We sell motors and drivers to people who build index tables, screw slides and belt axes. Their steppers lose steps and nobody notices until parts are scrapped. I want a closed-loop stepper motor in a 60 mm frame: one that reports where its shaft is, so the driver can step in when the shaft lags by more than a full step of 1.8 degrees. The driver exists and sits in a cabinet. It feeds two phases at 3 A from 24 or 48 V DC. The driver team can read whatever sensor you pick, but everything must run through one lead, at least 300 mm long, with a latching ten-way plug (two rows, 4.2 mm pitch).

It should hold 2 N m for hours and reach 4,000 r/min. Not both at once; most work is below 1,000. The shaft must take 90 N sideways at its tip, and 20 N along it either way without shifting. The mounting is the usual one: 60 mm flange, M4 screws on a 50 mm square put in from behind with a straight key, pilot 36 h7 by 1.5 high, shaft 10 h7 standing out 24 mm with a flat 9.5 across and 20 long. Keep the body under 100 mm behind the mounting face and the motor under 1.6 kg. Only the cable outlet may stand outside the 60 mm square, by 13 mm at most. It lives behind guards, so IP20 will do. It needs an M4 earth terminal. Fitters will carry it by the lead, and they'll wreck leads, so a new one must go on without soldering.

Plan on 30,000 a year. We're a motor maker and can pay for tooling, but our press line builds motor iron to length within 0.25 mm either way and no better, and we haven't the hands to wire coils together one by one. The sensor must be set before the motor leaves us. Mid-priced: dearer than a plain stepper is fine, a servo's price isn't.

**Design reasoning**

**What the brief asks of the motor**

- Two phases and a 1.8 degree step mean 50 rotor teeth: 360 / (4 x 50).
- 2 N m on a rotor of 18.9 mm radius is 106 N round its rim.
- 90 N at the tip acts 30.5 mm before the front bearing's centre. With the bearings 63 mm apart, the front one carries 90 x 93.5 / 63 = 134 N and the rear one 44 N.
- At 4,000 r/min the teeth pass at 4,000 / 60 x 50 = 3,300 a second.
- The plug has ten ways, and the phases take four.

**Iron, magnets and the air gap**

1. *The stator's iron is the frame.* A 2 mm shell round it would shrink the iron from 60 to 56 mm across. So 110 sheets of 0.5 mm, 55 mm in all and painted outside as a stack, are clamped between two brackets by four M3 x 78 tie screws. 2 N m is 64 N round their circle, which friction (coefficient 0.15) takes once each screw clamps with about 110 N. The corners are hollowed to R5, so a key and a 7 mm M4 head pass with 1.5 mm to spare.

2. *Eight poles of six teeth.* Each pole has 24 turns of 0.7 mm wire. At 3 A that is 72 ampere-turns, which across a 0.075 mm gap can drive 1.2 T, iron neglected; a 0.15 mm gap would halve it. The stator's teeth stand at 7.1 degrees, a little under the rotor's 7.2, which smooths the torque.

3. *Two magnets, four toothed cores.* One magnet could sit between two long cores. Its face is 712 mm², but 24 mm of core has 1,200 mm² of tooth tips to feed. Two magnets with 12 mm cores bring that to 600 mm² each. The order is north, south, south, north, so the two sets meet at like poles. South cores stand half a tooth on.

4. *Centring.* Each bracket's spigot and bearing bore are turned in one holding, and the stator's bore is honed. The tolerances add up to an estimated 0.046 mm off centre, which leaves 0.029 mm of gap. The side load bends the 13 mm rotor seat by only about 0.003 mm.

**Shaft, bearings and a stack that varies by 0.25 mm**

5. *Shaft.* Stainless 303, so that it doesn't short the magnets. The weakest section is the 9.6 mm neck under the front bearing's rear end: 2,620 N mm / 87 mm³ = 30 MPa in bending.

6. *Bearings.* Two 6000s, rated at about 4.6 kN. The front one's 134 N, with 60 N of preload and pull along the shaft, count as about 190 N. It lasts (4,600 / 190)³, some 14,000 million turns.

7. *Preload.* A wave washer of 100 N a mm presses the rotor forward with 40 N. If the stack's 0.25 mm went straight into it, preload would range from 15 to 65 N, and 15 N can't hold a 20 N push. So each motor is gauged and gets a shim from 0.1 to 1.2 mm before the front bearing, which holds the fit to 0.05 mm and the preload to 35 N or more. A harder push stops after 0.3 mm on the rim of the washer's recess, with the cores 0.7 mm from the spigot.

**Knowing the angle through ten ways**

8. *A resolver, not an optical encoder.* An encoder with an index and differential signals needs eight cores, twelve with the phases. Fewer or single-ended signals would fit, but every kind puts electronics at the warm end. A resolver is iron and wire. It needs five cores and a screen, which fills the plug.

9. *Its teeth match the motor's.* Fifty teeth give one cycle per motor tooth, so a full step of lag is a quarter cycle. Eight poles 45 degrees apart stand 6.25 teeth apart, which gives sine and cosine. The stator is 3 mm thick and the rotor 4, so end float doesn't change their overlap. A steel shield stands between it and the motor.

10. *Setting.* Slots let the resolver's stator turn 4 degrees each way, more than half a tooth (3.6). It is turned to zero with a pin spanner and clamped by four M2 screws.

**Coils, lead and earth without hand wiring**

11. *Boards.* All 16 coil ends stand up through one ring board, whose tracks link four coils into each phase. A pin header carries the phases to a small terminal board under the cable cover.

12. *Lead.* The phase and resolver cores end in plugs inside the motor. A PVC bush moulded onto the jacket is shut in under the cable cover: a pull brings its block against the cover's roof, and a twist its flats against the cover's waist. Carrying the motor pulls with 14 N.

13. *Earth.* The M4 screw enters the cast cable cover, whose foot is left bare on a bare pad of the rear bracket.

**How the pieces are made at 30,000 a year**

- Brackets: die-cast A380, with about 0.4 mm of stock where they are turned; 1 degree of draft outside, 3 on most cores.
- End cover: die-cast to size with cored holes. The cable cover is cast too, then spot-faced and tapped for the earth screw.
- Laminations: stamped from M400-50A. Half-sheared pegs lock the stator's sheets and both rotors' stacks; the last sheet of each has holes instead, so the stack ends flat. The resolver's stator is bonded with varnish.
- Insulators: moulded PA6-GF30. One slot insulator serves both ends; its skirts are 27.25 mm long and nearly meet in the middle.
- Shaft: turned from bar, then ground between centres.
- Boards: FR4. Boot and bush: moulded PVC.
- Bought: bearings, N38SH magnets, washer, shims, screws, connectors, cable, wire and resin.

**Order of assembly**

1. Stack the stator, push in both insulators, wind the coils, fit and solder the boards.
2. Press cores, rings and magnets toward the shaft's collar and add the spacer; fill with resin; grind true to the journals. Press on both bearings.
3. Slide on the rear bracket with shield and washer, then press the resolver's rotor on the tail, with the shaft's tip on the anvil so no ball takes the force.
4. Lay the chosen shim in the front bracket, seat the stator, lead the rotor in between centres, and tighten the tie screws. Magnetise the shut motor.
5. Thread cable cover, band and boot onto the lead and load its plug. Lay in the resolver's stator, plug in the lead, set zero and clamp.
6. Fit cable cover, end cover and earth screw, and slide the boot over the plug.

For a new lead, undo the earth wire and two screws, lift the cable cover and pull out two plugs. The cover can't pass the outer plug, so a spare lead comes with one on it. The resolver stays as set.

**Check against the brief**

- 2 N m holding: to be tested. The estimate is 2.04 N m warm, almost no margin. A shortfall means a longer stack; 9.9 mm of length is free.
- Holding for hours: to be tested. The copper gives off 2 x 3² x 0.6 = 10.8 W when cold, and more when warm; the winding must stay under 130 °C (class B).
- 4,000 r/min: to be tested. Torque there is estimated at 0.2 N m on 48 V, and 0.8 at 1,000; on 24 V it has yet to be worked out. The resolver's 10 kHz excitation is then only three times its signal's frequency; if the driver can't follow, it must rise.
- 1.8 degree step, two phases at 3 A, 24 or 48 V: met by 50 teeth and a winding that takes 3 A at 1.8 V when cold.
- Seeing a lag of one step: not shown yet. It is a quarter cycle, but the resolver's rotor may stand 0.08 mm off centre in a 0.15 mm gap; the error from that must be worked out and tested.
- 90 N at the tip: met. Tripled for the neck's sharp corners, 30 MPa becomes 90, against a fatigue limit of about 240 for 303.
- 20 N along the shaft: met on its own, at least 35 N of preload. A push together with the full side load is to be tested; if the shaft shifts, the washer must press harder.
- Flange, pilot, shaft, flat and key access: met, 60 mm with holes on 50, 36 h7 x 1.5, 10 h7 x 24, 9.5 x 20, and 1.5 mm round the head.
- Length: met, 90.1 of 100 mm over the end cover's screw heads.
- Outlet: met, 11.6 of 13 mm above the frame to the top of the bush's collar.
- Mass: estimated at 1.4 kg; to be weighed.
- IP20: met. The open gap round the shaft is 3 mm, under the 12.5 allowed.
- Lead and plug: met, 345 mm of cable, about 320 of it free, and a Mini-Fit Jr. ten-way.
- New lead without soldering: met.
- Carrying by the lead: to be tested with a pull.
- M4 earth terminal: met.
- Iron length within 0.25 mm: met by the shim.
- No coil-by-coil wiring: met by the ring board and, in the resolver, by unbroken windings.
- Sensor set before shipping: met.
- 30,000 a year: the processes suit it; cycle times are not worked out yet.
- Price: not costed; it must be before release.

Trade-offs I accept: the resolver's rotor traps the rear bracket, so a rear bearing can't be changed in the field. At its stop the wave washer is stressed to an estimated 1,050 MPa, of the 1,500 or so that spring steel bears. At the limits of screw and stack, the tie screws have only 4.5 mm of thread in the front bracket, still 1.5 diameters.

design.py (build123d, millimetres) builds the pieces and their assembly, and ends with product, the parts list, where each made piece names the folder of its shop programs. Its other words: bodies: what moves as one, the first standing still; joins: how the copies of a body hold; joints: a tree, each at 0 in the pose drawn; flexible: thin and springy; cables: drawn only; order: each copy with the way it comes from, and how far; show: about six seconds of the product at work; stands: false if it is held, hung or bolted down; mounted: what a wall, door or bench holds; set: formed after fitting; in_place: wound, tied or threaded where it sits; yearly: how many are made in a year; spec: the ratings, loads, sizes and flows of such a product; drives: what moves each axis; tools: tool points with their payload; tolerances: datums, sizes and fits that matter, by piece. Part 1 of 2:

FILE: design.py
"""Closed-loop hybrid stepper motor: 60 mm frame, two rotor stacks, resolver on the shaft's tail.

The shaft lies along x, with the mounting face at x = 0. Pieces that share the shaft's axis are
built with z along it toward the rear and y up. Corners are (x, y, radius).
"""
import functools
import math

from build123d import *


# ---- Frame
FRAME = 60
HALF = FRAME / 2
LAND = 14.5  # half the flat of a side; a slight facet runs on to each lobe
FACET_DROP = 0.8
LOBE_R = 1.5
RELIEF_R = 5  # hollow corners, round the heads of the mounting screws
SCREW_ACROSS, SCREW_OUT = 17, 26.5  # tie screws and cover screws alternate round the eight lobes
STOCK = 0.4  # machining stock on the castings
DRAFT, CORE_DRAFT = 1, 3  # degrees on outside walls and on cores

# ---- Standard face: 60 mm stepper flange, holes for M4 on a 50 square, pilot 36 h7, shaft 10 h7
FLANGE_T, FLANGE_R = 7, 4
EDGE_BREAK = 0.3  # round the mounting face
MOUNT_SQUARE, MOUNT_HOLE = 50, 4.5
PILOT_D, PILOT_H = 36, 1.5
GROOVE_W, GROOVE_DEPTH = 2, 0.3
SHAFT_HOLE = 16
SHAFT_D, SHAFT_OUT = 10, 24
FLAT_ACROSS, FLAT_L = 9.5, 20
CENTRE_HOLE = 3

# ---- Lengths, front to back
FRONT_L = 10.5
SHEET = 0.5
STATOR_SHEETS = 110
STACK_L = STATOR_SHEETS * SHEET  # held to 0.25 either way: the die gauges the strip and stacks to length, not to a count
REAR_L = 19.5
END_L = 5
REAR_X = FRONT_L + STACK_L
END_X = REAR_X + REAR_L

# ---- Stator: eight poles of six teeth
POLES = 8
POLE_STEP = 360 / POLES
BORE = 38
POLE_TEETH, POLE_TOOTH_STEP = 6, 7.1  # a little under the rotor's step, which smooths the torque
TOOTH_SHARE, TOOTH_DEPTH = 0.42, 0.8
STEM_W = 5.1
SHOE_TIP, SHOE_BACK, YOKE = 20.6, 21.3, 27
SLOT_R = 0.5
TIE_HOLE = 3.4
PEG_D, PEG_H = 2, 0.25  # interlocks, half sheared; the rotors' sheets have them too

# ---- Slot insulators and coils
LINER, LINER_PLAY, LINER_DRAFT = 1, 0.1, 0.5
SKIRT_L = STACK_L / 2 - 0.25
SLOT_MOUTH = 5.5  # at the stack's face; it narrows toward the iron's own opening
INSULATOR_OUT, INSULATOR_BORE = 27.2, 41
FENCE, FENCE_H, RIM_H = 22, 6.4, 3.2  # the fences hold the phase board 0.6 off the end turns
LINER_R = LINER / 2  # inside corners
SKIRT_R = LINER_R + LINER  # outside corners
SADDLE_H, SADDLE_W, SADDLE_SLOPE = 1.2, 6.4, 20
FOOT_H, FOOT_W, FOOT_SLOPE = 0.25, 4.2, 70  # a foot on each pole lifts the fillets at the skirts' roots clear of the iron's edges
WIRE_D, WIRE_PITCH = 0.7, 0.76
LANES, LAYERS = 4, 6  # 24 turns a pole
FIRST_LANE, COIL_HALF_W, COIL_R = 22.9, 3.9, 0.7
COIL_END_R, COIL_END_ANGLE = 23.8, 12  # start and finish go straight through the phase board

# ---- Rotor: north, south, south and north cores of 50 teeth
AIR_GAP = 0.075
ROTOR_D = BORE - 2 * AIR_GAP
ROTOR_TEETH = 50
TOOTH_STEP = 360 / ROTOR_TEETH
CORE_SHEETS = 23  # and one ring, which takes the magnet's rim
CORE_PEG_CIRCLE = 24
MAGNET_D, MAGNET_BORE, MAGNET_T = 33, 13.5, 2
MAGNET_SEAT_D = MAGNET_D + 0.2
CORE_L = CORE_SHEETS * SHEET
SET_L = 2 * CORE_L + MAGNET_T  # both sets together are held to 0.25 either way: the pack is gauged, and its cores are stacked to length like the stator
SEAT_D, PRESS = 13, 0.02
SHOULDER_D, SEAT_LEAD = 12.6, 0.6  # a bearing 6000 asks for 12 at least
STOP_D = 14  # the collar that the cores are pressed against, and the rear bearing's shoulder
ROTOR_X = FRONT_L + STACK_L / 2 - SET_L
STOP_X = ROTOR_X + 2 * SET_L
SPACER_D, SPACER_BORE, SPACER_PLAY = 16, 13.2, 0.5  # it backs the front core; the play lets the bearing seat on the shaft's shoulder alone
SPACER_L = ROTOR_X - FRONT_L - SPACER_PLAY
TAIL_D, TAIL_L = 8, 4.5
NECK_W, NECK_DEPTH = 1.1, 0.2  # run-outs for the grinding wheel

# ---- Standard face: ball bearings 6000, 10 x 26 x 8, and their pockets
BEARING_D, BEARING_W, INNER_RING_D = 26, 8, 15.1
BALL_D, BALL_CIRCLE, BALL_PLAY = 4.76, 18, 0.01
BEARING_FIT = 0.004  # the journals are k5; the seats are H6, so that the rear outer ring slides
SPIGOT_D, SPIGOT_H = BORE - 0.01, 1.5
RING_RELIEF_D, RING_RELIEF = 22.5, 0.4
# Each motor's stack, pockets and rotor are gauged, and its shim is chosen from 0.1 to 1.2 in steps of 0.1. Lying before the front
# bearing, it sets the wave washer's room, the end float and the resolver's overlap at once, each to 0.05.
SHIM_D, SHIM_BORE, SHIM_T = 25.8, 19, 0.5
# The washer gives 100 N a mm, and 40 N as fitted. A push on the shaft ends on the rim of the washer's recess, at 70 N and 1050 MPa,
# with the cores still 0.7 from the spigot.
WAVE_D, WAVE_BORE, WAVE_T, WAVE_H, WAVE_BITE, WAVES = 24, 18, 0.35, 1.5, 0.1, 3
WAVE_ROOM_D, END_FLOAT = 24.5, 0.3
FRONT_SEAT, REAR_SEAT = BEARING_W + SHIM_T, BEARING_W + END_FLOAT
POCKET, POCKET_R = 27.9, 3  # eight-sided room for the end turns
FRONT_FLOOR, REAR_FLOOR = 3.5, 9
LEAD_IN = 0.3

# ---- Rear bracket and end cover
TIE_L = 78  # 6 of it enters the front bracket, 4.5 to 6.5 at the limits of screw and stack
TIE_SEAT, TIE_ROOM = 17, 3.4
TIE_NOTCH_H = 2.3
END_SEAT, END_ROOM, END_HOLE = 3, 3, 3.2
END_WALL, END_ROOM_D = 1.7, 49
LIP_H, LIP_ARC, LIP_PLAY = 0.8, 40, 0.2
SENSOR_ROOM_D, SENSOR_FLOOR, TAIL_HOLE = 52, 11.5, 14
LEDGE, LEDGE_W, LEDGE_IN = 16.5, 8, 20.1
WINDOW_W, WINDOW_FOOT = 11, 25  # the phase board's tongue stands in it
BAY_W, BAY_TOP, BAY_FLOOR = 16.5, 28.6, 11  # room for the resolver's board to swing as it is set
HATCH_W, HATCH_L, HATCH_R, HATCH_DEPTH = 14, 5.5, 2.2, 2.6  # the way down to the resolver's socket
PAD_H = 0.1  # bare seat of the cable cover, just over the stator's paint
BOSS_W, BOSS_Z, BOSS_FOOT = 5.2, 3.8, 24.6  # for the cable cover's screws, clear of the top coil

# ---- Resolver: 50 teeth under eight wound poles
SENSOR_SHEETS = 6
SENSOR_L = SENSOR_SHEETS * SHEET
SENSOR_X = REAR_X + LEDGE
SENSOR_ROTOR_SHEETS = SENSOR_SHEETS + 2  # a sheet longer at each end than the stator, for the end float
SENSOR_ROTOR_X = SENSOR_X - SHEET
SENSOR_PEG_CIRCLE = 16
SENSOR_D, SENSOR_BORE, SENSOR_GAP = 48, 26, 0.15
SENSOR_TEETH, SENSOR_TOOTH_DEPTH = 4, 0.6
SENSOR_STEM_W, SENSOR_SHOE, SENSOR_YOKE = 3, 14.6, 19
SENSOR_SEAT_D, SENSOR_INSULATOR_OUT = SENSOR_D + 0.01, SENSOR_YOKE + 0.2
CLAMP_CIRCLE, CLAMP_SLOT_W, CLAMP_SLOT_ARC = 44, 2.4, 8
SETTING_CIRCLE, SETTING_HOLE = 43, 2.5  # for the pin spanner that turns the stator to zero
SENSOR_SKIRT_L, SENSOR_FENCE_H, SENSOR_COIL_T, SENSOR_MOUTH = 1.3, 2.5, 1.3, 5
SHIELD_D, SHIELD_CIRCLE = 38, 32

# ---- Boards
BOARD_T, BOARD_R, TAIL_OUT = 0.8, 1, 0.6  # wires and pins stand so far out of their joints
POST_D, POST_HOLE, POST_HEAD_D, POST_HEAD_H = 1.5, 1.7, 2.4, 0.5
# The phase board is a ring on the rear insulator: its tracks link the coils, and its tongue carries a pin header
PHASE_BOARD_D, PHASE_BOARD_BORE, COIL_HOLE = 50.6, 40.6, 1
TONGUE_W, TONGUE_TOP = 9, 31
HEADER_PITCH, HEADER_T, HEADER_PIN, HEADER_HOLE, HEADER_LAP = 2, 1.5, 0.5, 0.8, 3
HEADER_Y = HALF - HEADER_PIN / 2
# The terminal board lies on the stator under the cable cover's nose, and on the header's pins; y runs forward from the stack's rear face
TERMINAL_W, TERMINAL_NECK, TERMINAL_FRONT, TERMINAL_BACK = 12.4, 0.6, 8.4, HEADER_T - FENCE_H
# Standard face: Hirose DF65, four ways at 1.7; the plug is pushed down into its socket
PHASE_PITCH, PHASE_SOCKET_Y = 1.7, 4.4
PHASE_SOCKET_W, PHASE_SOCKET_L, PHASE_SOCKET_H = 10, 6.4, 1.8
PHASE_PLUG_W, PHASE_PLUG_L, PHASE_PLUG_T, PHASE_BARB = 7.4, 5.6, 1.6, 0.4
# The resolver's board stands before its stator; y runs from the shaft's axis
SENSOR_BOARD_W, SENSOR_BOARD_FOOT, SENSOR_SHELF, SENSOR_TONGUE_W, SENSOR_BOARD_TOP, SENSOR_BOARD_Z = 17.4, 19.5, 23.4, 10, 28, 1
SENSOR_POSTS = [(-6.8, 21.4), (6.8, 21.4)]
SENSOR_PIN_D, SENSOR_PIN_H, SENSOR_PIN_PITCH, SENSOR_PIN_Y = 0.6, 2, 1.7, 20.6
# Standard face: JST SH, six ways at 1.0, with its mouth upward
SENSOR_PITCH, SENSOR_MOUTH_Y = 1, 27.2
SENSOR_SOCKET_W, SENSOR_SOCKET_L, SENSOR_SOCKET_H = 8, 4.25, 2.9
SENSOR_PLUG_IN, SENSOR_PLUG_OUT = 3, 2

# ---- Cable cover, measured from the cable's axis and from its own foot
OUTLET_X = 74.5
HOOD_Z = FRAME + PAD_H
HOOD_W, HOOD_H, HOOD_R, HOOD_DRAFT = 27, 9.3, 4, 2
HOOD_NOSE, HOOD_RIDGE, HOOD_CORNER, HOOD_BACK = -20.5, -7, 8.5, 10.5
NOSE_H = 3.6
HOOD_WALL = 1.6
HOOD_SCREW_X, HOOD_SCREW_Y, HOOD_SEAT, HOOD_ROOM = -3, 10.5, 7.8, 3.2
EARTH_X, EARTH_Z, EARTH_FACE, EARTH_SPOT = 4, 4.6, 13.1, 8.4
EARTH_WASHER_T, LOCK_WASHER_T = 0.8, 1  # Standard face: M4 protective earth terminal, for a ring lug
OUTLET_D, HOOD_WAIST = 11, 13  # the waist lies between the screws' bosses

# ---- Cable, bush, boot and plug
CABLE_D = 8.5
COLLAR_D, COLLAR_H = 10.8, 2.2
# The bush's block fills the cover's waist and stands on two legs, between which the cores pass
BUSH_L, BUSH_PLAY, BUSH_ARCH_W, BUSH_ARCH_H, BUSH_DRAFT = 12, 0.1, 9.4, 5.4, 0.5
JACKET_BORE, JACKET_END, JACKET_IN_BOOT = 6.2, 4.9, 18
BAND_T, BAND_OUT, BAND_L = 0.35, 5.5, 20
BOOT_L, BOOT_SHOULDER = 60, 40
# The boot, of soft PVC: (z, width, thickness, corner radius) from the neck to the mouth
BOOT_SKIN = [(0, 11.6, 11.6, 5.8), (21, 12.4, 12.4, 6.2), (BOOT_SHOULDER, 27.2, 17.2, 2.6), (BOOT_L, 26.3, 16.5, 2)]
# Its room also takes the mating housing, Molex 5559, of 23.8 x 11.6 and a latch
BOOT_ROOM = [(0, 8.8, 8.8, 4.4), (21, 9.2, 9.2, 4.6), (BOOT_SHOULDER, 23.9, 14.1, 1), (BOOT_L, 24.3, 14.5, 1)]
BOOT_AT, BOOT_WAY, BOOT_ROLL = (51, -72.5, 16), (0.8, 0.38, 0.46), 20
# Standard face: Molex Mini-Fit Jr. 5557-10R, two rows of five at 4.2
PLUG_PITCH, PLUG_W, PLUG_T, PLUG_L, SILO_L, SILO_W = 4.2, 22.2, 9.6, 19.6, 9.6, 3.6
LATCH_W, LATCH_H = 3.4, 3.2
CONTACT_W, CONTACT_L, CONTACT_Z, LANCE, LANCE_Z = 2.6, 14.7, 3.5, 0.4, 5
# The cores, in the cable cover's coordinates: a row of four for the phases, and two twisted triples that loop through the nose
PHASE_CORE_D, PHASE_ROW_X, PHASE_ROW_PITCH, PHASE_BEND = 1.3, 0.8, 1.4, 4
SENSOR_CORE_D, TRIPLE_R, TRIPLE_X, TRIPLE_Y, TRIPLE_BEND = 0.8, 0.47, -1.2, 1, 2.9
CRIMP_L = 2
LOOP_Z, LOOP_FRONT, LOOP_OUT, LOOP_BACK = 3.45, -13.8, 6.9, 3.75
CABLE_RUN = [(72, 0.5, 82), (65, 0.5, 92.5), (55, -0.5, 100.5), (44, -3.5, 105.5), (23.5, -12, 110.5), (0.5, -23.5, 109.5), (-20, -36, 102), (-35, -44, 88),
             (-45, -50.5, 66.5), (-47, -56.5, 46), (-39.5, -65, 25.5), (-23, -73.5, 11.5), (-2, -79, 5.2), (13, -80, 4.3), (27.5, -79, 6)]

IRON, NYLON, CAST = "electrical steel M400-50A", "PA6-GF30 V0", "aluminium A380"
TOP = (Align.CENTER, Align.CENTER, Align.MAX)
BOTTOM = (Align.CENTER, Align.CENTER, Align.MIN)


# ---------------------------------------------------------------- outlines

def tan(angle):
    return math.tan(math.radians(angle))


def polar(radius, angle):
    """The point so many degrees clockwise from straight up."""
    return radius * math.sin(math.radians(angle)), radius * math.cos(math.radians(angle))


def turned(corners, angle):
    """Corners turned clockwise about the origin."""
    s, c = polar(1, angle)
    return [(x * c + y * s, y * c - x * s, *rest) for x, y, *rest in corners]


def around(corners, count):
    return [p for k in range(count) for p in turned(corners, k * 360 / count)]


def row(count, pitch):
    return [(k - (count - 1) / 2) * pitch for k in range(count)]


def both_sides(corners):
    """The left half of an outline, then the given right half."""
    return [(-x, *rest) for x, *rest in reversed(corners) if x] + list(corners)


def inset(corners, depth):
    """A clockwise outline with each side moved inward."""
    moved = []
    for before, (x, y, radius), after in zip([corners[-1], *corners], corners, [*corners[1:], corners[0]]):
        a, b = Vector(x - before[0], y - before[1]).normalized(), Vector(after[0] - x, after[1] - y).normalized()
        reach = depth / (1 + a.dot(b))
        shrunk = max(radius + math.copysign(depth, a.cross(b).Z), 0) if radius else 0
        moved.append((x + (a.Y + b.Y) * reach, y - (a.X + b.X) * reach, shrunk))
    return moved


def outline(corners, z=0):
    """The face inside a clockwise outline, looking up at height z."""
    with BuildSketch(Plane.XY.offset(z)) as face:
        Polygon(*[c[:2] for c in reversed(corners)], align=None)
        for radius in {c[2] for c in corners} - {0}:
            spots = [Vector(c[:2]) for c in corners if c[2] == radius]
            fillet([v for v in face.vertices() if any((Vector(v) - s).length < 1e-4 for s in spots)], radius)
    return face.sketch


def section(points):
    """A half section (radius, z) to revolve about z."""
    with BuildSketch(Plane.XZ) as face:
        Polygon(*points, align=None)
    return face.sketch


def oblong(left, right, low, high, radius):
    return [(left, high, radius), (right, high, radius), (right, low, radius), (left, low, radius)]


def octagon(apothem, radius):
    return around([(apothem * tan(POLE_STEP / 2), apothem, radius)], POLES)


def slot_corners(pole_side, yoke):
    """The winding slot right of the top pole: up that pole's side, along the yoke, down the next pole's."""
    far_side = turned([(-x, y, r) for x, y, r in reversed(pole_side)], POLE_STEP)
    return [*pole_side, (yoke * tan(POLE_STEP / 2), yoke, SLOT_R), *far_side]


def shoe_angle(teeth, step):
    return (teeth - 1 + TOOTH_SHARE) * step / 2


def gap_corners(tip, root, step):
    """The gap between two teeth, straight up from the origin; it runs out past their tips."""
    mouth = tip * math.sin(math.radians((1 - TOOTH_SHARE) * step / 2))
    past = tip + math.copysign(0.6, tip - root)
    corners = both_sides([(mouth * 0.65, root, 0), (mouth, math.sqrt(tip ** 2 - mouth ** 2), 0), (mouth, past, 0)])
    return corners if root > tip else corners[::-1]


def pole_gaps(bore, depth, teeth, step):
    gap = gap_corners(bore / 2, bore / 2 + depth, step)
    return [turned(gap, p * POLE_STEP + (k + 1 - teeth / 2) * step) for p in range(POLES) for k in range(teeth - 1)]


def rotor_gaps(diameter, depth):
    gap = gap_corners(diameter / 2, diameter / 2 - depth, TOOTH_STEP)
    return [turned(gap, k * TOOTH_STEP) for k in range(ROTOR_TEETH)]


def lobe_notch(room, side):
    """Room for a screw head in the lobe left (-1) or right (1) of the top face, open to the outside."""
    notch = oblong(SCREW_ACROSS - room, HALF + 2, SCREW_OUT - room, HALF + 2, 0)
    notch[3] = (*notch[3][:2], room)
    return notch if side > 0 else [(-x, y, r) for x, y, r in reversed(notch)]


LOBE = MOUNT_SQUARE / 2 - RELIEF_R
BODY = around([(LAND, HALF, 3), (LOBE, HALF - FACET_DROP, LOBE_R), (LOBE, LOBE, RELIEF_R), (HALF - FACET_DROP, LOBE, LOBE_R), (HALF, LAND, 3)], 4)
MOUNT_SPOTS = around([(MOUNT_SQUARE / 2, MOUNT_SQUARE / 2)], 4)
TIE_SPOTS = around([(-SCREW_ACROSS, SCREW_OUT)], 4)
END_SPOTS = around([(SCREW_ACROSS, SCREW_OUT)], 4)
PEG_SPOTS = around([polar(YOKE, POLE_STEP)], 4)
CLAMP_SPOTS = around([polar(CLAMP_CIRCLE / 2, POLE_STEP)], 4)
CORE_PEG_SPOTS = around([polar(CORE_PEG_CIRCLE / 2, POLE_STEP)], 4)
SENSOR_PEG_SPOTS = around([polar(SENSOR_PEG_CIRCLE / 2, POLE_STEP)], 4)
SETTING_SPOTS = around([(SETTING_CIRCLE / 2, 0)], 2)
COIL_END_ANGLES = [k * POLE_STEP + side * COIL_END_ANGLE for k in range(POLES) for side in (-1, 1)]
HEADER_PINS, PHASE_WAYS = row(4, HEADER_PITCH), row(4, PHASE_PITCH)
SENSOR_PINS, SENSOR_WAYS = row(6, SENSOR_PIN_PITCH), row(6, SENSOR_PITCH)
SHIELD_SPOTS = around([polar(SHIELD_CIRCLE / 2, 2.5 * POLE_STEP)], 2)
HOOD_SPOTS = [(HOOD_SCREW_X, side * HOOD_SCREW_Y) for side in (-1, 1)]
HOOD_SCREW_Z = OUTLET_X + HOOD_SCREW_X - REAR_X

SHOE_ANGLE = shoe_angle(POLE_TEETH, POLE_TOOTH_STEP)
POLE_SIDE = [(*polar(SHOE_TIP, SHOE_ANGLE), 0.25), (STEM_W / 2, SHOE_BACK, SLOT_R), (STEM_W / 2, YOKE, SLOT_R)]
SLOT = slot_corners([(*polar(BORE / 2 - 1, SHOE_ANGLE), 0), *POLE_SIDE], YOKE)
SENSOR_SHOE_ANGLE = shoe_angle(SENSOR_TEETH, TOOTH_STEP)
SENSOR_POLE_SIDE = [(SENSOR_SHOE * tan(SENSOR_SHOE_ANGLE), SENSOR_SHOE, 0.25), (SENSOR_STEM_W / 2, SENSOR_SHOE, SLOT_R), (SENSOR_STEM_W / 2, SENSOR_YOKE, SLOT_R)]
SENSOR_SLOT = slot_corners([(*polar(SENSOR_BORE / 2 - 1, SENSOR_SHOE_ANGLE), 0), *SENSOR_POLE_SIDE], SENSOR_YOKE)

# Tapped holes: thread, tap drill, depth of thread, depth of the drill's full size
TIE_THREAD = (3, 2.5, 8, 8.8)
END_THREAD = (2.5, 2.05, 6, 7)
HOOD_THREAD = (2.5, 2.05, 7, 8)
CLAMP_THREAD = (2, 1.6, 3.8, 4.6)
SHIELD_THREAD = (2, 1.6, 4.2, 5)
EARTH_THREAD = (4, 3.3, 8.5, 9.6)


def tapped(thread, drill, tap_depth, drill_depth):
    """What tap drill and tap take out, from z = 0 down."""
    point = drill_depth + drill / 2 / tan(59)
    with BuildPart() as hole:
        revolve(section([(0, 0), (0, -point), (drill / 2, -drill_depth), (drill / 2, -tap_depth), (thread / 2, -tap_depth), (thread / 2, 0)]), Axis.Z)
    return hole.part


def cone(radius, start, end, angle):
    """A drafted round body, of that radius at z = start and narrowing toward z = end."""
    with BuildPart() as body:
        revolve(section([(0, start), (radius, start), (radius - abs(end - start) * tan(angle), end), (0, end)]), Axis.Z)
    return body.part


def prism(corners, start, end, angle=0):
    """A drafted prism, of that outline at z = start and narrowing toward z = end."""
    with BuildPart() as body:
        extrude(outline(corners, start), end - start, clean=False)
        if angle:
            draft(body.faces().filter_by(Plane.XY, reverse=True), Plane((0, 0, start), z_dir=(0, 0, end - start)), angle)
    return body.part


def level(part, z):
    """The edges that lie at height z."""
    return [e for e in part.edges() if all(abs((e @ t).Z - z) < 1e-4 for t in (0, 0.5, 1))]


def hub(root, tip):
    """A bearing hub as cast."""
    return cone(BORE / 2 + STOCK + abs(tip - root) * tan(CORE_DRAFT), root, tip, CORE_DRAFT)


def bearing_core(mouth, floor):
    """A bearing's pocket as cast."""
    with BuildPart() as core:
        add(cone(BEARING_D / 2 - STOCK, mouth, floor, 2))
        fillet(level(core, floor), 0.6)
    return core.part


def front_core():
    """The front pocket, with a relief so that its floor bears behind the outer ring only."""
    floor = FRONT_L - FRONT_SEAT
    with BuildPart() as core:
        add(bearing_core(FRONT_L + SPIGOT_H + STOCK, floor + STOCK))
        add(cone(RING_RELIEF_D / 2, floor + STOCK, floor - RING_RELIEF, 10 * CORE_DRAFT))
    return core.part


def rear_core():
    """The rear pocket, with the wave washer's recess in its floor."""
    with BuildPart() as core:
        add(bearing_core(-SPIGOT_H - STOCK, REAR_SEAT - STOCK))
        add(cone(WAVE_ROOM_D / 2 - 2 * STOCK, BEARING_W - STOCK, BEARING_W + WAVE_H - STOCK, 2 * CORE_DRAFT))
    return core.part


def stator_seat(face, way, floor):
    """What the lathe takes from a bracket's inner side: its face, the spigot and the bearing's bore."""
    spigot, bore = SPIGOT_D / 2, BEARING_D / 2
    points = [(0, floor), (bore, floor), (bore, SPIGOT_H - LEAD_IN), (bore + LEAD_IN, SPIGOT_H), (spigot - LEAD_IN, SPIGOT_H),
              (spigot, SPIGOT_H - LEAD_IN), (spigot, 0), (FRAME, 0), (FRAME, 2 * SPIGOT_H), (0, 2 * SPIGOT_H)]
    return section([(r, face + way * z) for r, z in points])


# ---------------------------------------------------------------- brackets and covers

@functools.cache
def front_casting():
    face, tip = FRONT_L + STOCK, FRONT_L + SPIGOT_H + STOCK
    with BuildPart() as casting:
        add(prism(oblong(-HALF, HALF, -HALF, HALF, FLANGE_R), FLANGE_T, -STOCK, DRAFT))
        add(prism(BODY, FLANGE_T, face, DRAFT))
        add(cone(PILOT_D / 2 + 1.5 * STOCK, -STOCK, -PILOT_H - STOCK, CORE_DRAFT))
        add(prism(octagon(POCKET, POCKET_R), face, FRONT_FLOOR, CORE_DRAFT), mode=Mode.SUBTRACT)
        add(hub(FRONT_FLOOR, tip))
        fillet(level(casting, FRONT_FLOOR), 0.8)
        add(front_core(), mode=Mode.SUBTRACT)
        add(cone(SHAFT_HOLE / 2 - STOCK, -PILOT_H - STOCK, FRONT_FLOOR, CORE_DRAFT), mode=Mode.SUBTRACT)
    return casting.part


def make_front_bracket():
    pilot, hole, floor = PILOT_D / 2, SHAFT_HOLE / 2, FRONT_L - FRONT_SEAT
    with BuildPart() as bracket:
        add(front_casting())
        revolve(stator_seat(FRONT_L, 1, -FRONT_SEAT), Axis.Z, mode=Mode.SUBTRACT)
        # shaft hole, pilot and mounting face
        revolve(section([(0, floor), (hole, floor), (hole, -PILOT_H),
                         (pilot - LEAD_IN, -PILOT_H), (pilot, LEAD_IN - PILOT_H), (pilot, GROOVE_DEPTH), (pilot + GROOVE_W, GROOVE_DEPTH),
                         (pilot + GROOVE_W, 0), (FRAME, 0), (FRAME, -2 * PILOT_H), (0, -2 * PILOT_H)]), Axis.Z, mode=Mode.SUBTRACT)
        chamfer([e for e in level(bracket, 0) if (e @ 0.5).length > PILOT_D / 2 + 2 * GROOVE_W], EDGE_BREAK)
        with Locations(Plane.YX), Locations(*MOUNT_SPOTS):
            CounterSinkHole(MOUNT_HOLE / 2, MOUNT_HOLE / 2 + LEAD_IN, FRONT_L, 90)
        with Locations([(x, y, FRONT_L) for x, y in TIE_SPOTS]):
            add(tapped(*TIE_THREAD), mode=Mode.SUBTRACT)
    return bracket.part


def cable_window():
    """The notch in the rear bracket's top wall, open toward the stator; the cable bush stands on its rim."""
    return prism(oblong(-WINDOW_W / 2, WINDOW_W / 2, WINDOW_FOOT, HALF + 5, 1.5), -STOCK, REAR_FLOOR, CORE_DRAFT)


@functools.cache
def rear_coil_room():
    with BuildPart() as room:
        add(prism(octagon(POCKET, POCKET_R), -STOCK, REAR_FLOOR, CORE_DRAFT))
        add(hub(REAR_FLOOR, -STOCK), mode=Mode.SUBTRACT)
        fillet(room.faces().sort_by(Axis.Z)[-1].edges(), 0.8)
        with Locations([(y, 0) for _, y in HOOD_SPOTS]):
            add(prism(oblong(-BOSS_W / 2, BOSS_W / 2, BOSS_FOOT - 0.4, HALF, 1.5), REAR_FLOOR + 1, BOSS_Z, CORE_DRAFT), mode=Mode.SUBTRACT)
    return room.part


@functools.cache
def rear_sensor_room():
    with BuildPart() as room:
        add(cone(SENSOR_ROOM_D / 2, REAR_L, SENSOR_FLOOR, CORE_DRAFT))
        fillet(room.edges().sort_by(Axis.Z)[0], 0.8)
        add(prism(oblong(-BAY_W / 2, BAY_W / 2, LEDGE_IN + 1, BAY_TOP, 1.5), REAR_L, BAY_FLOOR, CORE_DRAFT))
        with PolarLocations(0, 4, POLE_STEP):
            add(prism(oblong(-LEDGE_W / 2, LEDGE_W / 2, LEDGE_IN - 0.3, HALF, 1.5), SENSOR_FLOOR - 1, LEDGE + STOCK, CORE_DRAFT), mode=Mode.SUBTRACT)
            add(prism(oblong(-LEDGE_W / 2 + 0.6, LEDGE_W / 2 - 0.6, SENSOR_D / 2 - 0.7, HALF, 1), LEDGE, REAR_L + 1, CORE_DRAFT), mode=Mode.SUBTRACT)
    return room.part


@functools.cache
def rear_casting():
    pad = oblong(-HOOD_W / 2, HOOD_W / 2, HALF - 2, HALF + PAD_H + 1.5 * STOCK, 0)
    with BuildPart() as casting:
        add(prism(BODY, -STOCK, REAR_L, DRAFT))
        add(prism(pad, -STOCK, REAR_L, DRAFT))
        add(rear_coil_room(), mode=Mode.SUBTRACT)
        add(cone(BORE / 2 + STOCK, -STOCK, -SPIGOT_H - STOCK, CORE_DRAFT))
        add(rear_sensor_room(), mode=Mode.SUBTRACT)
        add(cable_window(), mode=Mode.SUBTRACT)
        add(rear_core(), mode=Mode.SUBTRACT)
        add(cone(TAIL_HOLE / 2 - STOCK, SENSOR_FLOOR, BEARING_W, 2 * CORE_DRAFT), mode=Mode.SUBTRACT)
        with PolarLocations(0, 4):
            add(prism(lobe_notch(TIE_ROOM, -1), REAR_L, TIE_SEAT, CORE_DRAFT), mode=Mode.SUBTRACT)
    return casting.part


def make_rear_bracket():
    with BuildPart() as bracket:
        add(rear_casting())
        revolve(stator_seat(0, -1, -REAR_SEAT), Axis.Z, mode=Mode.SUBTRACT)
        Cylinder(WAVE_ROOM_D / 2, BEARING_W + WAVE_H, align=BOTTOM, mode=Mode.SUBTRACT)
        Cylinder(TAIL_HOLE / 2, REAR_L, align=BOTTOM, mode=Mode.SUBTRACT)
        # seat of the resolver
        recess = SENSOR_SEAT_D / 2
        revolve(section([(0, LEDGE), (recess, LEDGE), (recess, REAR_L - LEAD_IN), (recess + LEAD_IN, REAR_L), (0, REAR_L)]), Axis.Z, mode=Mode.SUBTRACT)
        with Locations((0, HALF + PAD_H + 1, REAR_L / 2)):
            Box(FRAME, 2, 2 * REAR_L, mode=Mode.SUBTRACT)
        with BuildSketch(Plane.XZ.offset(-HALF - PAD_H)), Locations((0, BAY_FLOOR + HATCH_L / 2)):
            RectangleRounded(HATCH_W, HATCH_L, HATCH_R)
        extrude(amount=HATCH_DEPTH, mode=Mode.SUBTRACT)
        with Locations(*TIE_SPOTS):
            Hole(TIE_HOLE / 2)
        for spots, z, thread in ((END_SPOTS, REAR_L, END_THREAD), (CLAMP_SPOTS, LEDGE, CLAMP_THREAD), (SHIELD_SPOTS, SENSOR_FLOOR, SHIELD_THREAD)):
            with Locations([(x, y, z) for x, y in spots]):
                add(tapped(*thread), mode=Mode.SUBTRACT)
        with Locations([Location((y, HALF + PAD_H, HOOD_SCREW_Z), (-90, 0, 0)) for _, y in HOOD_SPOTS]):
            add(tapped(*HOOD_THREAD), mode=Mode.SUBTRACT)
    return bracket.part


def end_cover_cores():
    """The holes for its own screws, and the notches over the tie screws' heads."""
    with BuildPart() as cores:
        with Locations(*END_SPOTS):
            add(cone(END_HOLE / 2, 0, END_SEAT, 2.4))
        with PolarLocations(0, 4):
            add(prism(lobe_notch(TIE_ROOM + 0.6, -1), 0, TIE_NOTCH_H, 2 * CORE_DRAFT))
    return cores.part


@functools.cache
def make_end_cover():
    lip_out = SENSOR_ROOM_D / 2 - LIP_PLAY
    with BuildPart() as cover:
        add(prism(inset(BODY, (REAR_L + STOCK) * tan(DRAFT)), 0, END_L, 2 * DRAFT))
        fillet(cover.faces().sort_by(Axis.Z)[-1].edges(), 0.4)
        add(cone(END_ROOM_D / 2, 0, END_L - END_WALL, 2 * CORE_DRAFT), mode=Mode.SUBTRACT)
        fillet(level(cover, END_L - END_WALL), 0.5)
        with PolarLocations(0, 4):
            add(prism(lobe_notch(END_ROOM, 1), END_L, END_SEAT, 2 * CORE_DRAFT), mode=Mode.SUBTRACT)
        add(end_cover_cores(), mode=Mode.SUBTRACT)
        # four lips centre it in the rear bracket; it fits at every quarter turn
        lip = revolve(section([(END_ROOM_D / 2, 0), (END_ROOM_D / 2 + 0.1, -LIP_H), (lip_out - LEAD_IN, -LIP_H), (lip_out, 0)]), Axis.Z, LIP_ARC, mode=Mode.PRIVATE)
        with PolarLocations(0, 4, -LIP_ARC / 2):
            add(lip)
    return cover.part


def hood_body(wall, angle):
    """The cable cover's outside or, a wall further in, its room."""
    half, slope = HOOD_W / 2 - wall, (HOOD_H - NOSE_H) / (HOOD_RIDGE - HOOD_NOSE)
    ridge = HOOD_RIDGE + wall * math.tan(math.atan(slope) / 2)
    with BuildPart() as body:
        with BuildSketch() as plan:
            with BuildLine():
                back = ThreePointArc((HOOD_CORNER - wall, -half), (HOOD_BACK - wall, 0), (HOOD_CORNER - wall, half))
                Polyline(back @ 1, (HOOD_NOSE + wall, half), (HOOD_NOSE + wall, -half), back @ 0)
            make_face()
            fillet(plan.vertices().group_by(Axis.X)[0], HOOD_R - wall)
            fillet(plan.vertices().group_by(Axis.X)[-1], 0.8)
        extrude(amount=HOOD_H - wall, taper=angle)
        with BuildSketch(Plane.XZ):
            Polygon((HOOD_NOSE, HOOD_H), (HOOD_NOSE, HOOD_H - wall - slope * (ridge - HOOD_NOSE)), (ridge + 1, HOOD_H - wall + slope), align=None)
        extrude(amount=HOOD_W, both=True, mode=Mode.SUBTRACT)
        fillet([e for e in body.edges() if e.bounding_box().min.Z > 1 and e.bounding_box().size.Y < HOOD_W / 2 or e.bounding_box().min.Z > 1 and abs(e.center().X - ridge) > 1], 0.35)
    return body.part


def hood_pins():
    """The cored holes for the bush and the two screws."""
    with BuildPart() as pins:
        add(cone(OUTLET_D / 2 + 0.1, HOOD_H - HOOD_WALL, HOOD_H, CORE_DRAFT))
        with Locations(*HOOD_SPOTS):
            add(cone(1.75, 0, HOOD_SEAT, 2.4))
    return pins.part


@functools.cache
def hood_room():
    with BuildPart() as room:
        add(hood_body(HOOD_WALL, CORE_DRAFT))
        # a boss for each screw; the near one runs on to take the earth screw
        left, right = HOOD_SCREW_X - HOOD_ROOM - 1, HOOD_SCREW_X + HOOD_ROOM + 1
        add(prism(oblong(left, right, HOOD_WAIST / 2, HOOD_W, 3), HOOD_H, -1, CORE_DRAFT), mode=Mode.SUBTRACT)
        add(prism(oblong(left, HOOD_W, -HOOD_W, -HOOD_WAIST / 2, 3), HOOD_H, -1, CORE_DRAFT), mode=Mode.SUBTRACT)
    return room.part


@functools.cache
def hood_casting():
    with BuildPart() as casting:
        add(hood_body(0, HOOD_DRAFT))
        add(hood_room(), mode=Mode.SUBTRACT)
        seat = [(-HOOD_ROOM, 2 * HOOD_ROOM, 0), (HOOD_ROOM, 2 * HOOD_ROOM, 0), (HOOD_ROOM, -HOOD_ROOM, HOOD_ROOM - 0.2), (-HOOD_ROOM, -HOOD_ROOM, HOOD_ROOM - 0.2)]
        with Locations([Location(spot, 90 - math.copysign(90, spot[1])) for spot in HOOD_SPOTS]):
            add(prism(seat, HOOD_H, HOOD_SEAT, 2 * CORE_DRAFT), mode=Mode.SUBTRACT)
        add(hood_pins(), mode=Mode.SUBTRACT)
    return casting.part


def make_cable_cover():
    with BuildPart() as cover:
        add(hood_casting())
        with Locations(Location((EARTH_X, -EARTH_FACE, EARTH_Z), (90, 0, 0))):
            Cylinder(EARTH_SPOT / 2, 1, align=BOTTOM, mode=Mode.SUBTRACT)
            add(tapped(*EARTH_THREAD), mode=Mode.SUBTRACT)
    return cover.part


# ---------------------------------------------------------------- stator

STATOR_GAPS = pole_gaps(BORE, TOOTH_DEPTH, POLE_TEETH, POLE_TOOTH_STEP)


@functools.cache
def stator_sheet():
    with BuildSketch() as sheet:
        add(outline(BODY))
        Circle(BORE / 2, mode=Mode.SUBTRACT)
        with PolarLocations(0, POLES):
            add(outline(SLOT), mode=Mode.SUBTRACT)
        add([outline(gap) for gap in STATOR_GAPS], mode=Mode.SUBTRACT)
        with Locations(*TIE_SPOTS, *END_SPOTS):
            Circle(TIE_HOLE / 2, mode=Mode.SUBTRACT)
    return sheet.sketch


def pegged(face, spots, last):
    """A sheet whose pegs wedge into the pits of the next. The last of a stack has holes for them, so that the stack ends flat."""
    with BuildPart() as lamination:
        extrude(face, SHEET)
        with Locations(*spots):
            if last:
                Hole(PEG_D / 2)
            else:
                Cylinder((PEG_D + PRESS) / 2, SHEET + PEG_H, align=BOTTOM)
                Cylinder(PEG_D / 2, PEG_H, align=BOTTOM, mode=Mode.SUBTRACT)
    return lamination.part


def make_stator_lamination():
    return pegged(stator_sheet(), PEG_SPOTS, last=False)


def make_stator_end_lamination():
    return pegged(stator_sheet(), PEG_SPOTS, last=True)


def liner_corners(pole_side, yoke):
    """The outside of a slot's lining: the slot, shut across its mouth."""
    return inset(slot_corners([(*pole_side[0][:2], 0), *pole_side[1:]], yoke), LINER_PLAY)


def lining_corners(part):
    """The five corners of a slot's lining: two behind the shoes and three along the yoke."""
    upright = [e for e in part.edges() if e.bounding_box().size.Z > LINER]
    return sorted(upright, key=lambda e: math.hypot(e.center().X, e.center().Y))[-5:]


def liner_room(liner, mouth, top, bottom, angle=0, mouth_angle=0, corner=0):
    """The room for wire inside a slot's lining, and the mouth that the winding needle passes."""
    grow, half = -top * tan(angle), mouth / 2 + top * tan(mouth_angle)
    inside = [(x, y, 0) for x, y, _ in liner[1:-1]]
    (x, y), (tip_x, tip_y) = liner[1][:2], liner[0][:2]
    reach = (y * tan(POLE_STEP / 2) - x) / (tip_x - x - (tip_y - y) * tan(POLE_STEP / 2))
    inside.append((x + reach * (tip_x - x), y + reach * (tip_y - y), 0))
    radius = math.hypot(tip_x, tip_y)
    with BuildPart() as room:
        add(prism(inset(inside, LINER + grow), top, bottom, angle))
        if corner:
            fillet(lining_corners(room), corner)
        add(prism(turned(oblong(-half, half, radius - 3, radius + 2 + (top - bottom) * tan(mouth_angle), 0), POLE_STEP / 2), top, bottom, mouth_angle))
    return room.part


LINER_OUTSIDE = liner_corners(POLE_SIDE, YOKE)
SENSOR_LINER_OUTSIDE = liner_corners(SENSOR_POLE_SIDE, SENSOR_YOKE)


def slot_room():
    return liner_room(LINER_OUTSIDE, SLOT_MOUTH, FENCE_H, -SKIRT_L, LINER_DRAFT, CORE_DRAFT, LINER_R)


def sensor_slot_room():
    return liner_room(SENSOR_LINER_OUTSIDE, SENSOR_MOUTH, SENSOR_FENCE_H, -SENSOR_SKIRT_L)


def skirt():
    """A slot's lining, before its room is taken out."""
    with BuildPart() as lining:
        add(prism([(x, y, 0) for x, y, _ in LINER_OUTSIDE], FOOT_H, -SKIRT_L, LINER_DRAFT))
        fillet(lining_corners(lining), SKIRT_R)
    return lining.part


def coil_bed():
    """The room for a coil's end turns between fence and rim, over a saddle with round shoulders."""
    rim, low = YOKE - LINER - LINER_PLAY, -2 * LINER
    with BuildPart() as bed:
        add(prism(oblong(-STEM_W, STEM_W, FENCE, rim, 0), FENCE_H, low, LINER_DRAFT))
        with BuildSketch(Plane.XZ):
            add(outline(both_sides([(SADDLE_W / 2, SADDLE_H, SKIRT_R), (SADDLE_W / 2 + (SADDLE_H - low) * tan(SADDLE_SLOPE), low, 0)])))
        extrude(amount=-YOKE, mode=Mode.SUBTRACT)
        fillet([e for e in bed.edges() if e.bounding_box().size.Y < LINER and low + 0.1 < e.center().Z < SADDLE_H + 0.1], LINER_R)
    return bed.part


def rim_notch():
    """Room at each corner of the rim for the bosses in the rear bracket."""
    with BuildPart() as notch:
        add(prism(oblong(-4.5, 4.5, YOKE - 2, HALF + 2, 0), FENCE_H, RIM_H, CORE_DRAFT))
        fillet(notch.faces().sort_by(Axis.Z)[0].edges().filter_by(Axis.Y), LINER_R)
    return notch.part


def make_slot_insulator():
    """An end plate with a bed for each coil, and eight skirts that line the slots to the stack's middle."""
    run = SKIRT_L * tan(LINER_DRAFT)
    with BuildPart() as insulator:
        add(cone(HALF + 1, FOOT_H, FENCE_H, 0))
        with PolarLocations(0, POLES):
            add(skirt())
        fillet([e for e in level(insulator, FOOT_H) if (e @ 0.5).length < HALF], LINER_R)
        # rim and bore trim the plate, and the fillets with it
        add(prism(octagon(INSULATOR_OUT + run, SKIRT_R + LINER_R), -SKIRT_L, FENCE_H, LINER_DRAFT), mode=Mode.INTERSECT)
        add(cone(INSULATOR_BORE / 2 + FENCE_H * tan(LINER_DRAFT), FENCE_H, -LINER, LINER_DRAFT), mode=Mode.SUBTRACT)
        with PolarLocations(0, POLES):
            add(prism(oblong(-FOOT_W / 2, FOOT_W / 2, FENCE - LINER, YOKE, 0), FOOT_H, 0, FOOT_SLOPE))
            add(slot_room(), mode=Mode.SUBTRACT)
            add(coil_bed(), mode=Mode.SUBTRACT)
        with PolarLocations(0, POLES, POLE_STEP / 2):
            add(rim_notch(), mode=Mode.SUBTRACT)
    return insulator.part


def make_phase_coil():
    """24 turns in six layers, about the stack's middle, with the start and the finish standing up at the rear."""
    width, length, build = 2 * COIL_HALF_W, STACK_L + 2 * SADDLE_H, LAYERS * WIRE_PITCH
    with BuildPart() as lane:
        with BuildSketch(Plane.XZ):
            RectangleRounded(width + 2 * build, length + 2 * build, COIL_R + build)
        extrude(amount=WIRE_PITCH / 2, both=True)
        chamfer([e for face in lane.faces().filter_by(Plane.XZ) for e in face.edges()], WIRE_D / 4)
    with BuildPart() as coil:
        with Locations([(0, k * WIRE_PITCH) for k in range(LANES)]):
            add(lane.part)
        with BuildSketch(Plane.XZ):
            RectangleRounded(width, length, COIL_R)
        extrude(amount=LANES * WIRE_PITCH, both=True, mode=Mode.SUBTRACT)
        chamfer([e for face in coil.faces().filter_by(Plane.XZ) for wire in face.inner_wires() for e in wire.edges()], WIRE_D / 2)
        with Locations((0, -FIRST_LANE, STACK_L / 2 + 2)), Locations([polar(COIL_END_R, angle) for angle in COIL_END_ANGLES[:2]]):
            Cylinder(WIRE_D / 2, FENCE_H + BOARD_T + TAIL_OUT - 2, align=BOTTOM)
    return coil.part


def board(face, *holes):
    """A bare board; holes are (diameter, spots)."""
    with BuildPart() as plate:
        extrude(face, BOARD_T)
        for diameter, spots in holes:
            with Locations(*spots):
                Hole(diameter / 2)
    return plate.part


def phase_board_outline():
    with BuildSketch() as face:
        Circle(PHASE_BOARD_D / 2)
        Rectangle(TONGUE_W, TONGUE_TOP, align=(Align.CENTER, Align.MIN))
        fillet([v for v in face.vertices() if v.Y > PHASE_BOARD_BORE / 2], BOARD_R)
        Circle(PHASE_BOARD_BORE / 2, mode=Mode.SUBTRACT)
    return face.sketch


def make_phase_board():
    return board(phase_board_outline(), (COIL_HOLE, [polar(COIL_END_R, angle) for angle in COIL_END_ANGLES]), (HEADER_HOLE, [(x, HEADER_Y) for x in HEADER_PINS]))


def make_pin_header():
    """The strip that carries the four pins and keeps them apart."""
    with BuildPart() as header:
        Box(4 * HEADER_PITCH, HEADER_PITCH, HEADER_T, align=BOTTOM)
        with Locations([(x, 0) for x in HEADER_PINS]):
            Box(HEADER_PIN, HEADER_PIN, HEADER_T, align=BOTTOM, mode=Mode.SUBTRACT)
    return header.part


def make_header_pin():
    """Its strip stands on z = 0, and its tail goes down through the phase board."""
    with BuildPart() as pin, Locations((0, 0, -BOARD_T - TAIL_OUT)):
        Box(HEADER_PIN, HEADER_PIN, TAIL_OUT + BOARD_T + HEADER_T + HEADER_LAP, align=BOTTOM)
    return pin.part


def terminal_board_outline():
    return outline(both_sides([(TERMINAL_W / 2, TERMINAL_FRONT, BOARD_R), (TERMINAL_W / 2, TERMINAL_NECK, BOARD_R / 2),
                               (TONGUE_W / 2, TERMINAL_NECK, BOARD_R), (TONGUE_W / 2, TERMINAL_BACK, BOARD_R / 2)]))


def make_terminal_board():
    return board(terminal_board_outline())


def phase_plug_body(play=0):
    """The plug's housing with a barb on each side or, with play, its room in the socket."""
    half, top = PHASE_PLUG_W / 2 + play, PHASE_SOCKET_H
    foot = top - PHASE_PLUG_T
    with BuildPart() as body:
        with Locations((0, -PHASE_SOCKET_L / 2, foot)):
            Box(2 * half, PHASE_PLUG_L + play, PHASE_PLUG_T, align=(Align.CENTER, Align.MIN, Align.MIN))
        with BuildSketch(Plane.XZ):
            Polygon(*both_sides([(half, foot), (half + PHASE_BARB, top / 2 + play)]), align=None)
        extrude(amount=1 + play, both=True)
    return body.part


def make_phase_socket():
    with BuildPart() as socket:
        Box(PHASE_SOCKET_W, PHASE_SOCKET_L, PHASE_SOCKET_H, align=BOTTOM)
        add(phase_plug_body(0.05), mode=Mode.SUBTRACT)
    return socket.part


def make_phase_plug():
    """With its four crimp contacts"""
    with BuildPart() as plug:
        add(phase_plug_body())
        with BuildSketch(Plane.XZ.offset(PHASE_SOCKET_L / 2)), Locations([(x, PHASE_SOCKET_H - PHASE_PLUG_T / 2) for x in PHASE_WAYS]):
            Circle(PHASE_CORE_D / 2 + 0.02)
        extrude(amount=-CRIMP_L, mode=Mode.SUBTRACT)
    return plug.part


# ---------------------------------------------------------------- rotor

SEAT = (SEAT_D + PRESS) / 2
JOURNAL = (SHAFT_D + BEARING_FIT) / 2
TAIL = (TAIL_D + PRESS) / 2
SHAFT_END = SENSOR_ROTOR_X + TAIL_L
FRONT_BEARING_X = FRONT_L - BEARING_W
# (radius, z) from the tip to the tail
SHAFT_PROFILE = [
    (SHAFT_D / 2 - 0.5, -SHAFT_OUT), (SHAFT_D / 2, 0.5 - SHAFT_OUT), (SHAFT_D / 2, FRONT_BEARING_X - 0.5), (JOURNAL, FRONT_BEARING_X),
    (JOURNAL, FRONT_L - NECK_W), (JOURNAL - NECK_DEPTH, FRONT_L - NECK_W), (JOURNAL - NECK_DEPTH, FRONT_L),
    (SHOULDER_D / 2, FRONT_L), (SEAT, FRONT_L + SEAT_LEAD), (SEAT, STOP_X - NECK_W), (SEAT - NECK_DEPTH, STOP_X - NECK_W), (SEAT - NECK_DEPTH, STOP_X),
    (STOP_D / 2, STOP_X), (STOP_D / 2, REAR_X),
    (JOURNAL - NECK_DEPTH, REAR_X), (JOURNAL - NECK_DEPTH, REAR_X + NECK_W), (JOURNAL, REAR_X + NECK_W),
    (JOURNAL, REAR_X + BEARING_W), (JOURNAL - NECK_DEPTH, REAR_X + BEARING_W + SEAT_LEAD), (JOURNAL - NECK_DEPTH, SENSOR_ROTOR_X),
    (TAIL, SENSOR_ROTOR_X), (TAIL, SHAFT_END - LEAD_IN), (TAIL - LEAD_IN, SHAFT_END)]


def make_shaft():
    depth = CENTRE_HOLE / 2 / tan(30)
    with BuildPart() as shaft:
        revolve(section([(0, depth - SHAFT_OUT), (CENTRE_HOLE / 2, -SHAFT_OUT), *SHAFT_PROFILE, (CENTRE_HOLE / 2, SHAFT_END), (0, SHAFT_END - depth)]), Axis.Z)
        with Locations((FLAT_ACROSS - SHAFT_D / 2, 0, -SHAFT_OUT)):
            Box(SHAFT_D, SHAFT_D, FLAT_L, align=(Align.MIN, Align.CENTER, Align.MIN), mode=Mode.SUBTRACT)
    return shaft.part


@functools.cache
def toothed_disc(diameter, depth):
    with BuildSketch() as disc:
        Circle(diameter / 2)
        add([outline(gap) for gap in rotor_gaps(diameter, depth)], mode=Mode.SUBTRACT)
    return disc.sketch


def toothed_sheet(diameter, depth, bore):
    with BuildSketch() as sheet:
        add(toothed_disc(diameter, depth))
        Circle(bore / 2, mode=Mode.SUBTRACT)
    return sheet.sketch


def make_rotor_lamination():
    return pegged(toothed_sheet(ROTOR_D, TOOTH_DEPTH, SEAT_D), CORE_PEG_SPOTS, last=False)


def make_rotor_end_lamination():
    return pegged(toothed_sheet(ROTOR_D, TOOTH_DEPTH, SEAT_D), CORE_PEG_SPOTS, last=True)


def make_rotor_ring_lamination():
    with BuildPart() as lamination:
        extrude(toothed_sheet(ROTOR_D, TOOTH_DEPTH, MAGNET_SEAT_D), SHEET)
    return lamination.part

def ring(outside, bore, length, edge=0):
    with BuildPart() as body:
        with BuildSketch():
            Circle(outside / 2)
            Circle(bore / 2, mode=Mode.SUBTRACT)
        extrude(amount=length)
        if edge:
            chamfer(body.edges().filter_by(GeomType.CIRCLE), edge)
    return body.part


def make_ring_magnet():
    return ring(MAGNET_D, MAGNET_BORE, MAGNET_T)


# Each core's sheets (x, turn): the south cores stand half a tooth on.
CORES = [(ROTOR_X, 0), (ROTOR_X + CORE_L + MAGNET_T, TOOTH_STEP / 2), (ROTOR_X + SET_L, TOOTH_STEP / 2), (ROTOR_X + SET_L + CORE_L + MAGNET_T, 0)]
MAGNETS = [x + CORE_L for x, _ in CORES[::2]]
ROTOR_SHEETS = [(x + k * SHEET, turn) for x, turn in CORES for k in range(CORE_SHEETS - 1)]
ROTOR_RINGS = [(x + CORE_L if k % 2 == 0 else x - SHEET, turn) for k, (x, turn) in enumerate(CORES)]


def make_rotor_resin():
    """Epoxy in the tooth gaps and round the magnets."""
    with BuildPart() as resin:
        add(ring(ROTOR_D - 0.1, MAGNET_SEAT_D, 2 * SET_L))
        for k, (x, turn) in enumerate(CORES):
            with Locations(Location((0, 0, x - ROTOR_X - SHEET * (k % 2)), turn)):
                add(extrude(toothed_disc(ROTOR_D, TOOTH_DEPTH), CORE_L + SHEET, mode=Mode.PRIVATE), mode=Mode.SUBTRACT)
    return resin.part


def make_spacer():
    return ring(SPACER_D, SPACER_BORE, SPACER_L, LEAD_IN)


def make_inner_ring():
    with BuildPart() as inner:
        add(ring(INNER_RING_D, SHAFT_D, BEARING_W))
        with Locations((0, 0, BEARING_W / 2)):
            Torus(BALL_CIRCLE / 2, BALL_D / 2 + BALL_PLAY, mode=Mode.SUBTRACT)
    return inner.part


def make_outer_ring():
    """With both shields, and its row of balls as one ring"""
    with BuildPart() as outer:
        add(ring(BEARING_D, INNER_RING_D + 0.5, BEARING_W))
        chamfer(outer.edges().filter_by(GeomType.CIRCLE).group_by(SortBy.RADIUS)[-1], 0.3)
        with Locations((0, 0, BEARING_W / 2)):
            Cylinder(BALL_CIRCLE - INNER_RING_D / 2, BEARING_W - 1, mode=Mode.SUBTRACT)
            Torus(BALL_CIRCLE / 2, BALL_D / 2)
    return outer.part


def make_shim():
    return ring(SHIM_D, SHIM_BORE, SHIM_T)


def make_wave_washer():
    """Three waves between the rear bearing and the floor of their recess, drawn a little into both, on which they press."""
    rise = (WAVE_H - WAVE_T) / 2 + WAVE_BITE
    with BuildPart() as washer:
        for first in (0, 180):
            for angle in range(first, first + 181, 10):
                z = WAVE_H / 2 + rise * math.cos(math.radians(WAVES * angle))
                with BuildSketch(Plane((*polar((WAVE_D + WAVE_BORE) / 4, angle), z), polar(1, angle), polar(1, angle + 90))):
                    Rectangle((WAVE_D - WAVE_BORE) / 2, WAVE_T)
            loft()
    return washer.part


# ---------------------------------------------------------------- resolver

SENSOR_GAPS = pole_gaps(SENSOR_BORE, SENSOR_TOOTH_DEPTH, SENSOR_TEETH, TOOTH_STEP)
SENSOR_ROTOR_D = SENSOR_BORE - 2 * SENSOR_GAP
CLAMP_SLOTS = [[polar(CLAMP_CIRCLE / 2, POLE_STEP + 90 * k + side * CLAMP_SLOT_ARC / 2) for side in (-1, 1)] for k in range(4)]
SENSOR_BED = (SENSOR_SHOE + LINER + LINER_PLAY, SENSOR_YOKE - LINER - LINER_PLAY)


def make_resolver_stator_lamination():
    """Its slots let it turn half a tooth each way, to be set to electrical zero and clamped."""
    with BuildPart() as lamination:
        with BuildSketch():
            Circle(SENSOR_D / 2)
            Circle(SENSOR_BORE / 2, mode=Mode.SUBTRACT)
            with PolarLocations(0, POLES):
                add(outline(SENSOR_SLOT), mode=Mode.SUBTRACT)
            add([outline(gap) for gap in SENSOR_GAPS], mode=Mode.SUBTRACT)
            for start, end in CLAMP_SLOTS:
                SlotCenterPoint((Vector(start) + Vector(end)) / 2, end, CLAMP_SLOT_W, mode=Mode.SUBTRACT)
            with Locations(*SETTING_SPOTS):
                Circle(SETTING_HOLE / 2, mode=Mode.SUBTRACT)
        extrude(amount=SHEET)
    return lamination.part


def make_resolver_rotor_lamination():
    return pegged(toothed_sheet(SENSOR_ROTOR_D, SENSOR_TOOTH_DEPTH, TAIL_D), SENSOR_PEG_SPOTS, last=False)


def make_resolver_rotor_end_lamination():
    return pegged(toothed_sheet(SENSOR_ROTOR_D, SENSOR_TOOTH_DEPTH, TAIL_D), SENSOR_PEG_SPOTS, last=True)


@functools.cache
def make_resolver_rear_insulator():
    with BuildPart() as insulator:
        add(prism(octagon(SENSOR_INSULATOR_OUT, 1), 0, SENSOR_FENCE_H))
        Cylinder(SENSOR_SHOE - 0.1, SENSOR_FENCE_H, align=BOTTOM, mode=Mode.SUBTRACT)
        with PolarLocations(0, POLES):
            add(prism(SENSOR_LINER_OUTSIDE, 0, -SENSOR_SKIRT_L))
            add(sensor_slot_room(), mode=Mode.SUBTRACT)
            add(prism(oblong(-SENSOR_STEM_W, SENSOR_STEM_W, *SENSOR_BED, 0), SENSOR_FENCE_H, LINER), mode=Mode.SUBTRACT)
    return insulator.part


def post(staked):
    """A post through a board, from the board's underside: as moulded, or with its end melted down to a head."""
    head = POST_HEAD_H * (POST_HEAD_D / POST_D) ** 2
    with BuildPart() as pin:
        Cylinder(POST_D / 2, BOARD_T + (0 if staked else head), align=BOTTOM)
        if staked:
            with Locations((0, 0, BOARD_T)):
                Cylinder(POST_HEAD_D / 2, POST_HEAD_H, align=BOTTOM)
    return pin.part


def make_resolver_front_insulator(staked=True):
    """The same, with a shelf and two posts for the board."""
    with BuildPart() as insulator:
        add(make_resolver_rear_insulator())
        add(prism(oblong(-SENSOR_BOARD_W / 2 + 0.4, SENSOR_BOARD_W / 2 - 0.4, SENSOR_YOKE - 0.8, SENSOR_SHELF, 0.5), 0, SENSOR_BOARD_Z))
        with Locations([(x, y, SENSOR_BOARD_Z) for x, y in SENSOR_POSTS]):
            add(post(staked))
    return insulator.part


def make_resolver_coil():
    """Excitation and pick-up turns of one pole, too fine to draw one by one"""
    width, length = SENSOR_STEM_W + 2 * (LINER + LINER_PLAY), SENSOR_L + 2 * LINER
    with BuildPart() as coil:
        with BuildSketch(Plane.XZ):
            RectangleRounded(width + 2 * SENSOR_COIL_T, length + 2 * SENSOR_COIL_T, SENSOR_COIL_T)
            Rectangle(width, length, mode=Mode.SUBTRACT)
        extrude(amount=(SENSOR_BED[1] - SENSOR_BED[0]) / 2, both=True)
    return coil.part


def resolver_board_outline():
    return outline(both_sides([(SENSOR_TONGUE_W / 2, SENSOR_BOARD_TOP, BOARD_R / 2), (SENSOR_TONGUE_W / 2, SENSOR_SHELF, BOARD_R),
                               (SENSOR_BOARD_W / 2, SENSOR_SHELF, BOARD_R), (SENSOR_BOARD_W / 2, SENSOR_BOARD_FOOT, BOARD_R)]))


def make_resolver_board():
    return board(resolver_board_outline(), (POST_HOLE, SENSOR_POSTS), (SENSOR_PIN_D, [(x, SENSOR_PIN_Y) for x in SENSOR_PINS]))


def make_resolver_pin():
    """The winder wraps one end of a winding round it."""
    with BuildPart() as pin:
        Cylinder(SENSOR_PIN_D / 2, BOARD_T + SENSOR_PIN_H, align=BOTTOM)
    return pin.part


def resolver_plug_nose():
    """What enters the socket, from its mouth at y = 0; two cut corners key it."""
    half, low, high = SENSOR_SOCKET_W / 2 - 0.6, 0.4, SENSOR_SOCKET_H - 0.4
    with BuildPart() as nose:
        with BuildSketch(Plane.XZ) as face:
            Polygon(*both_sides([(half, low), (half, high)]), align=None)
            chamfer(face.vertices().group_by(Axis.Y)[0], 0.4)
        extrude(amount=SENSOR_PLUG_IN)
    return nose.part


def make_resolver_socket():
    with BuildPart() as socket:
        Box(SENSOR_SOCKET_W, SENSOR_SOCKET_L, SENSOR_SOCKET_H, align=(Align.CENTER, Align.MAX, Align.MIN))
        add(resolver_plug_nose(), mode=Mode.SUBTRACT)
    return socket.part
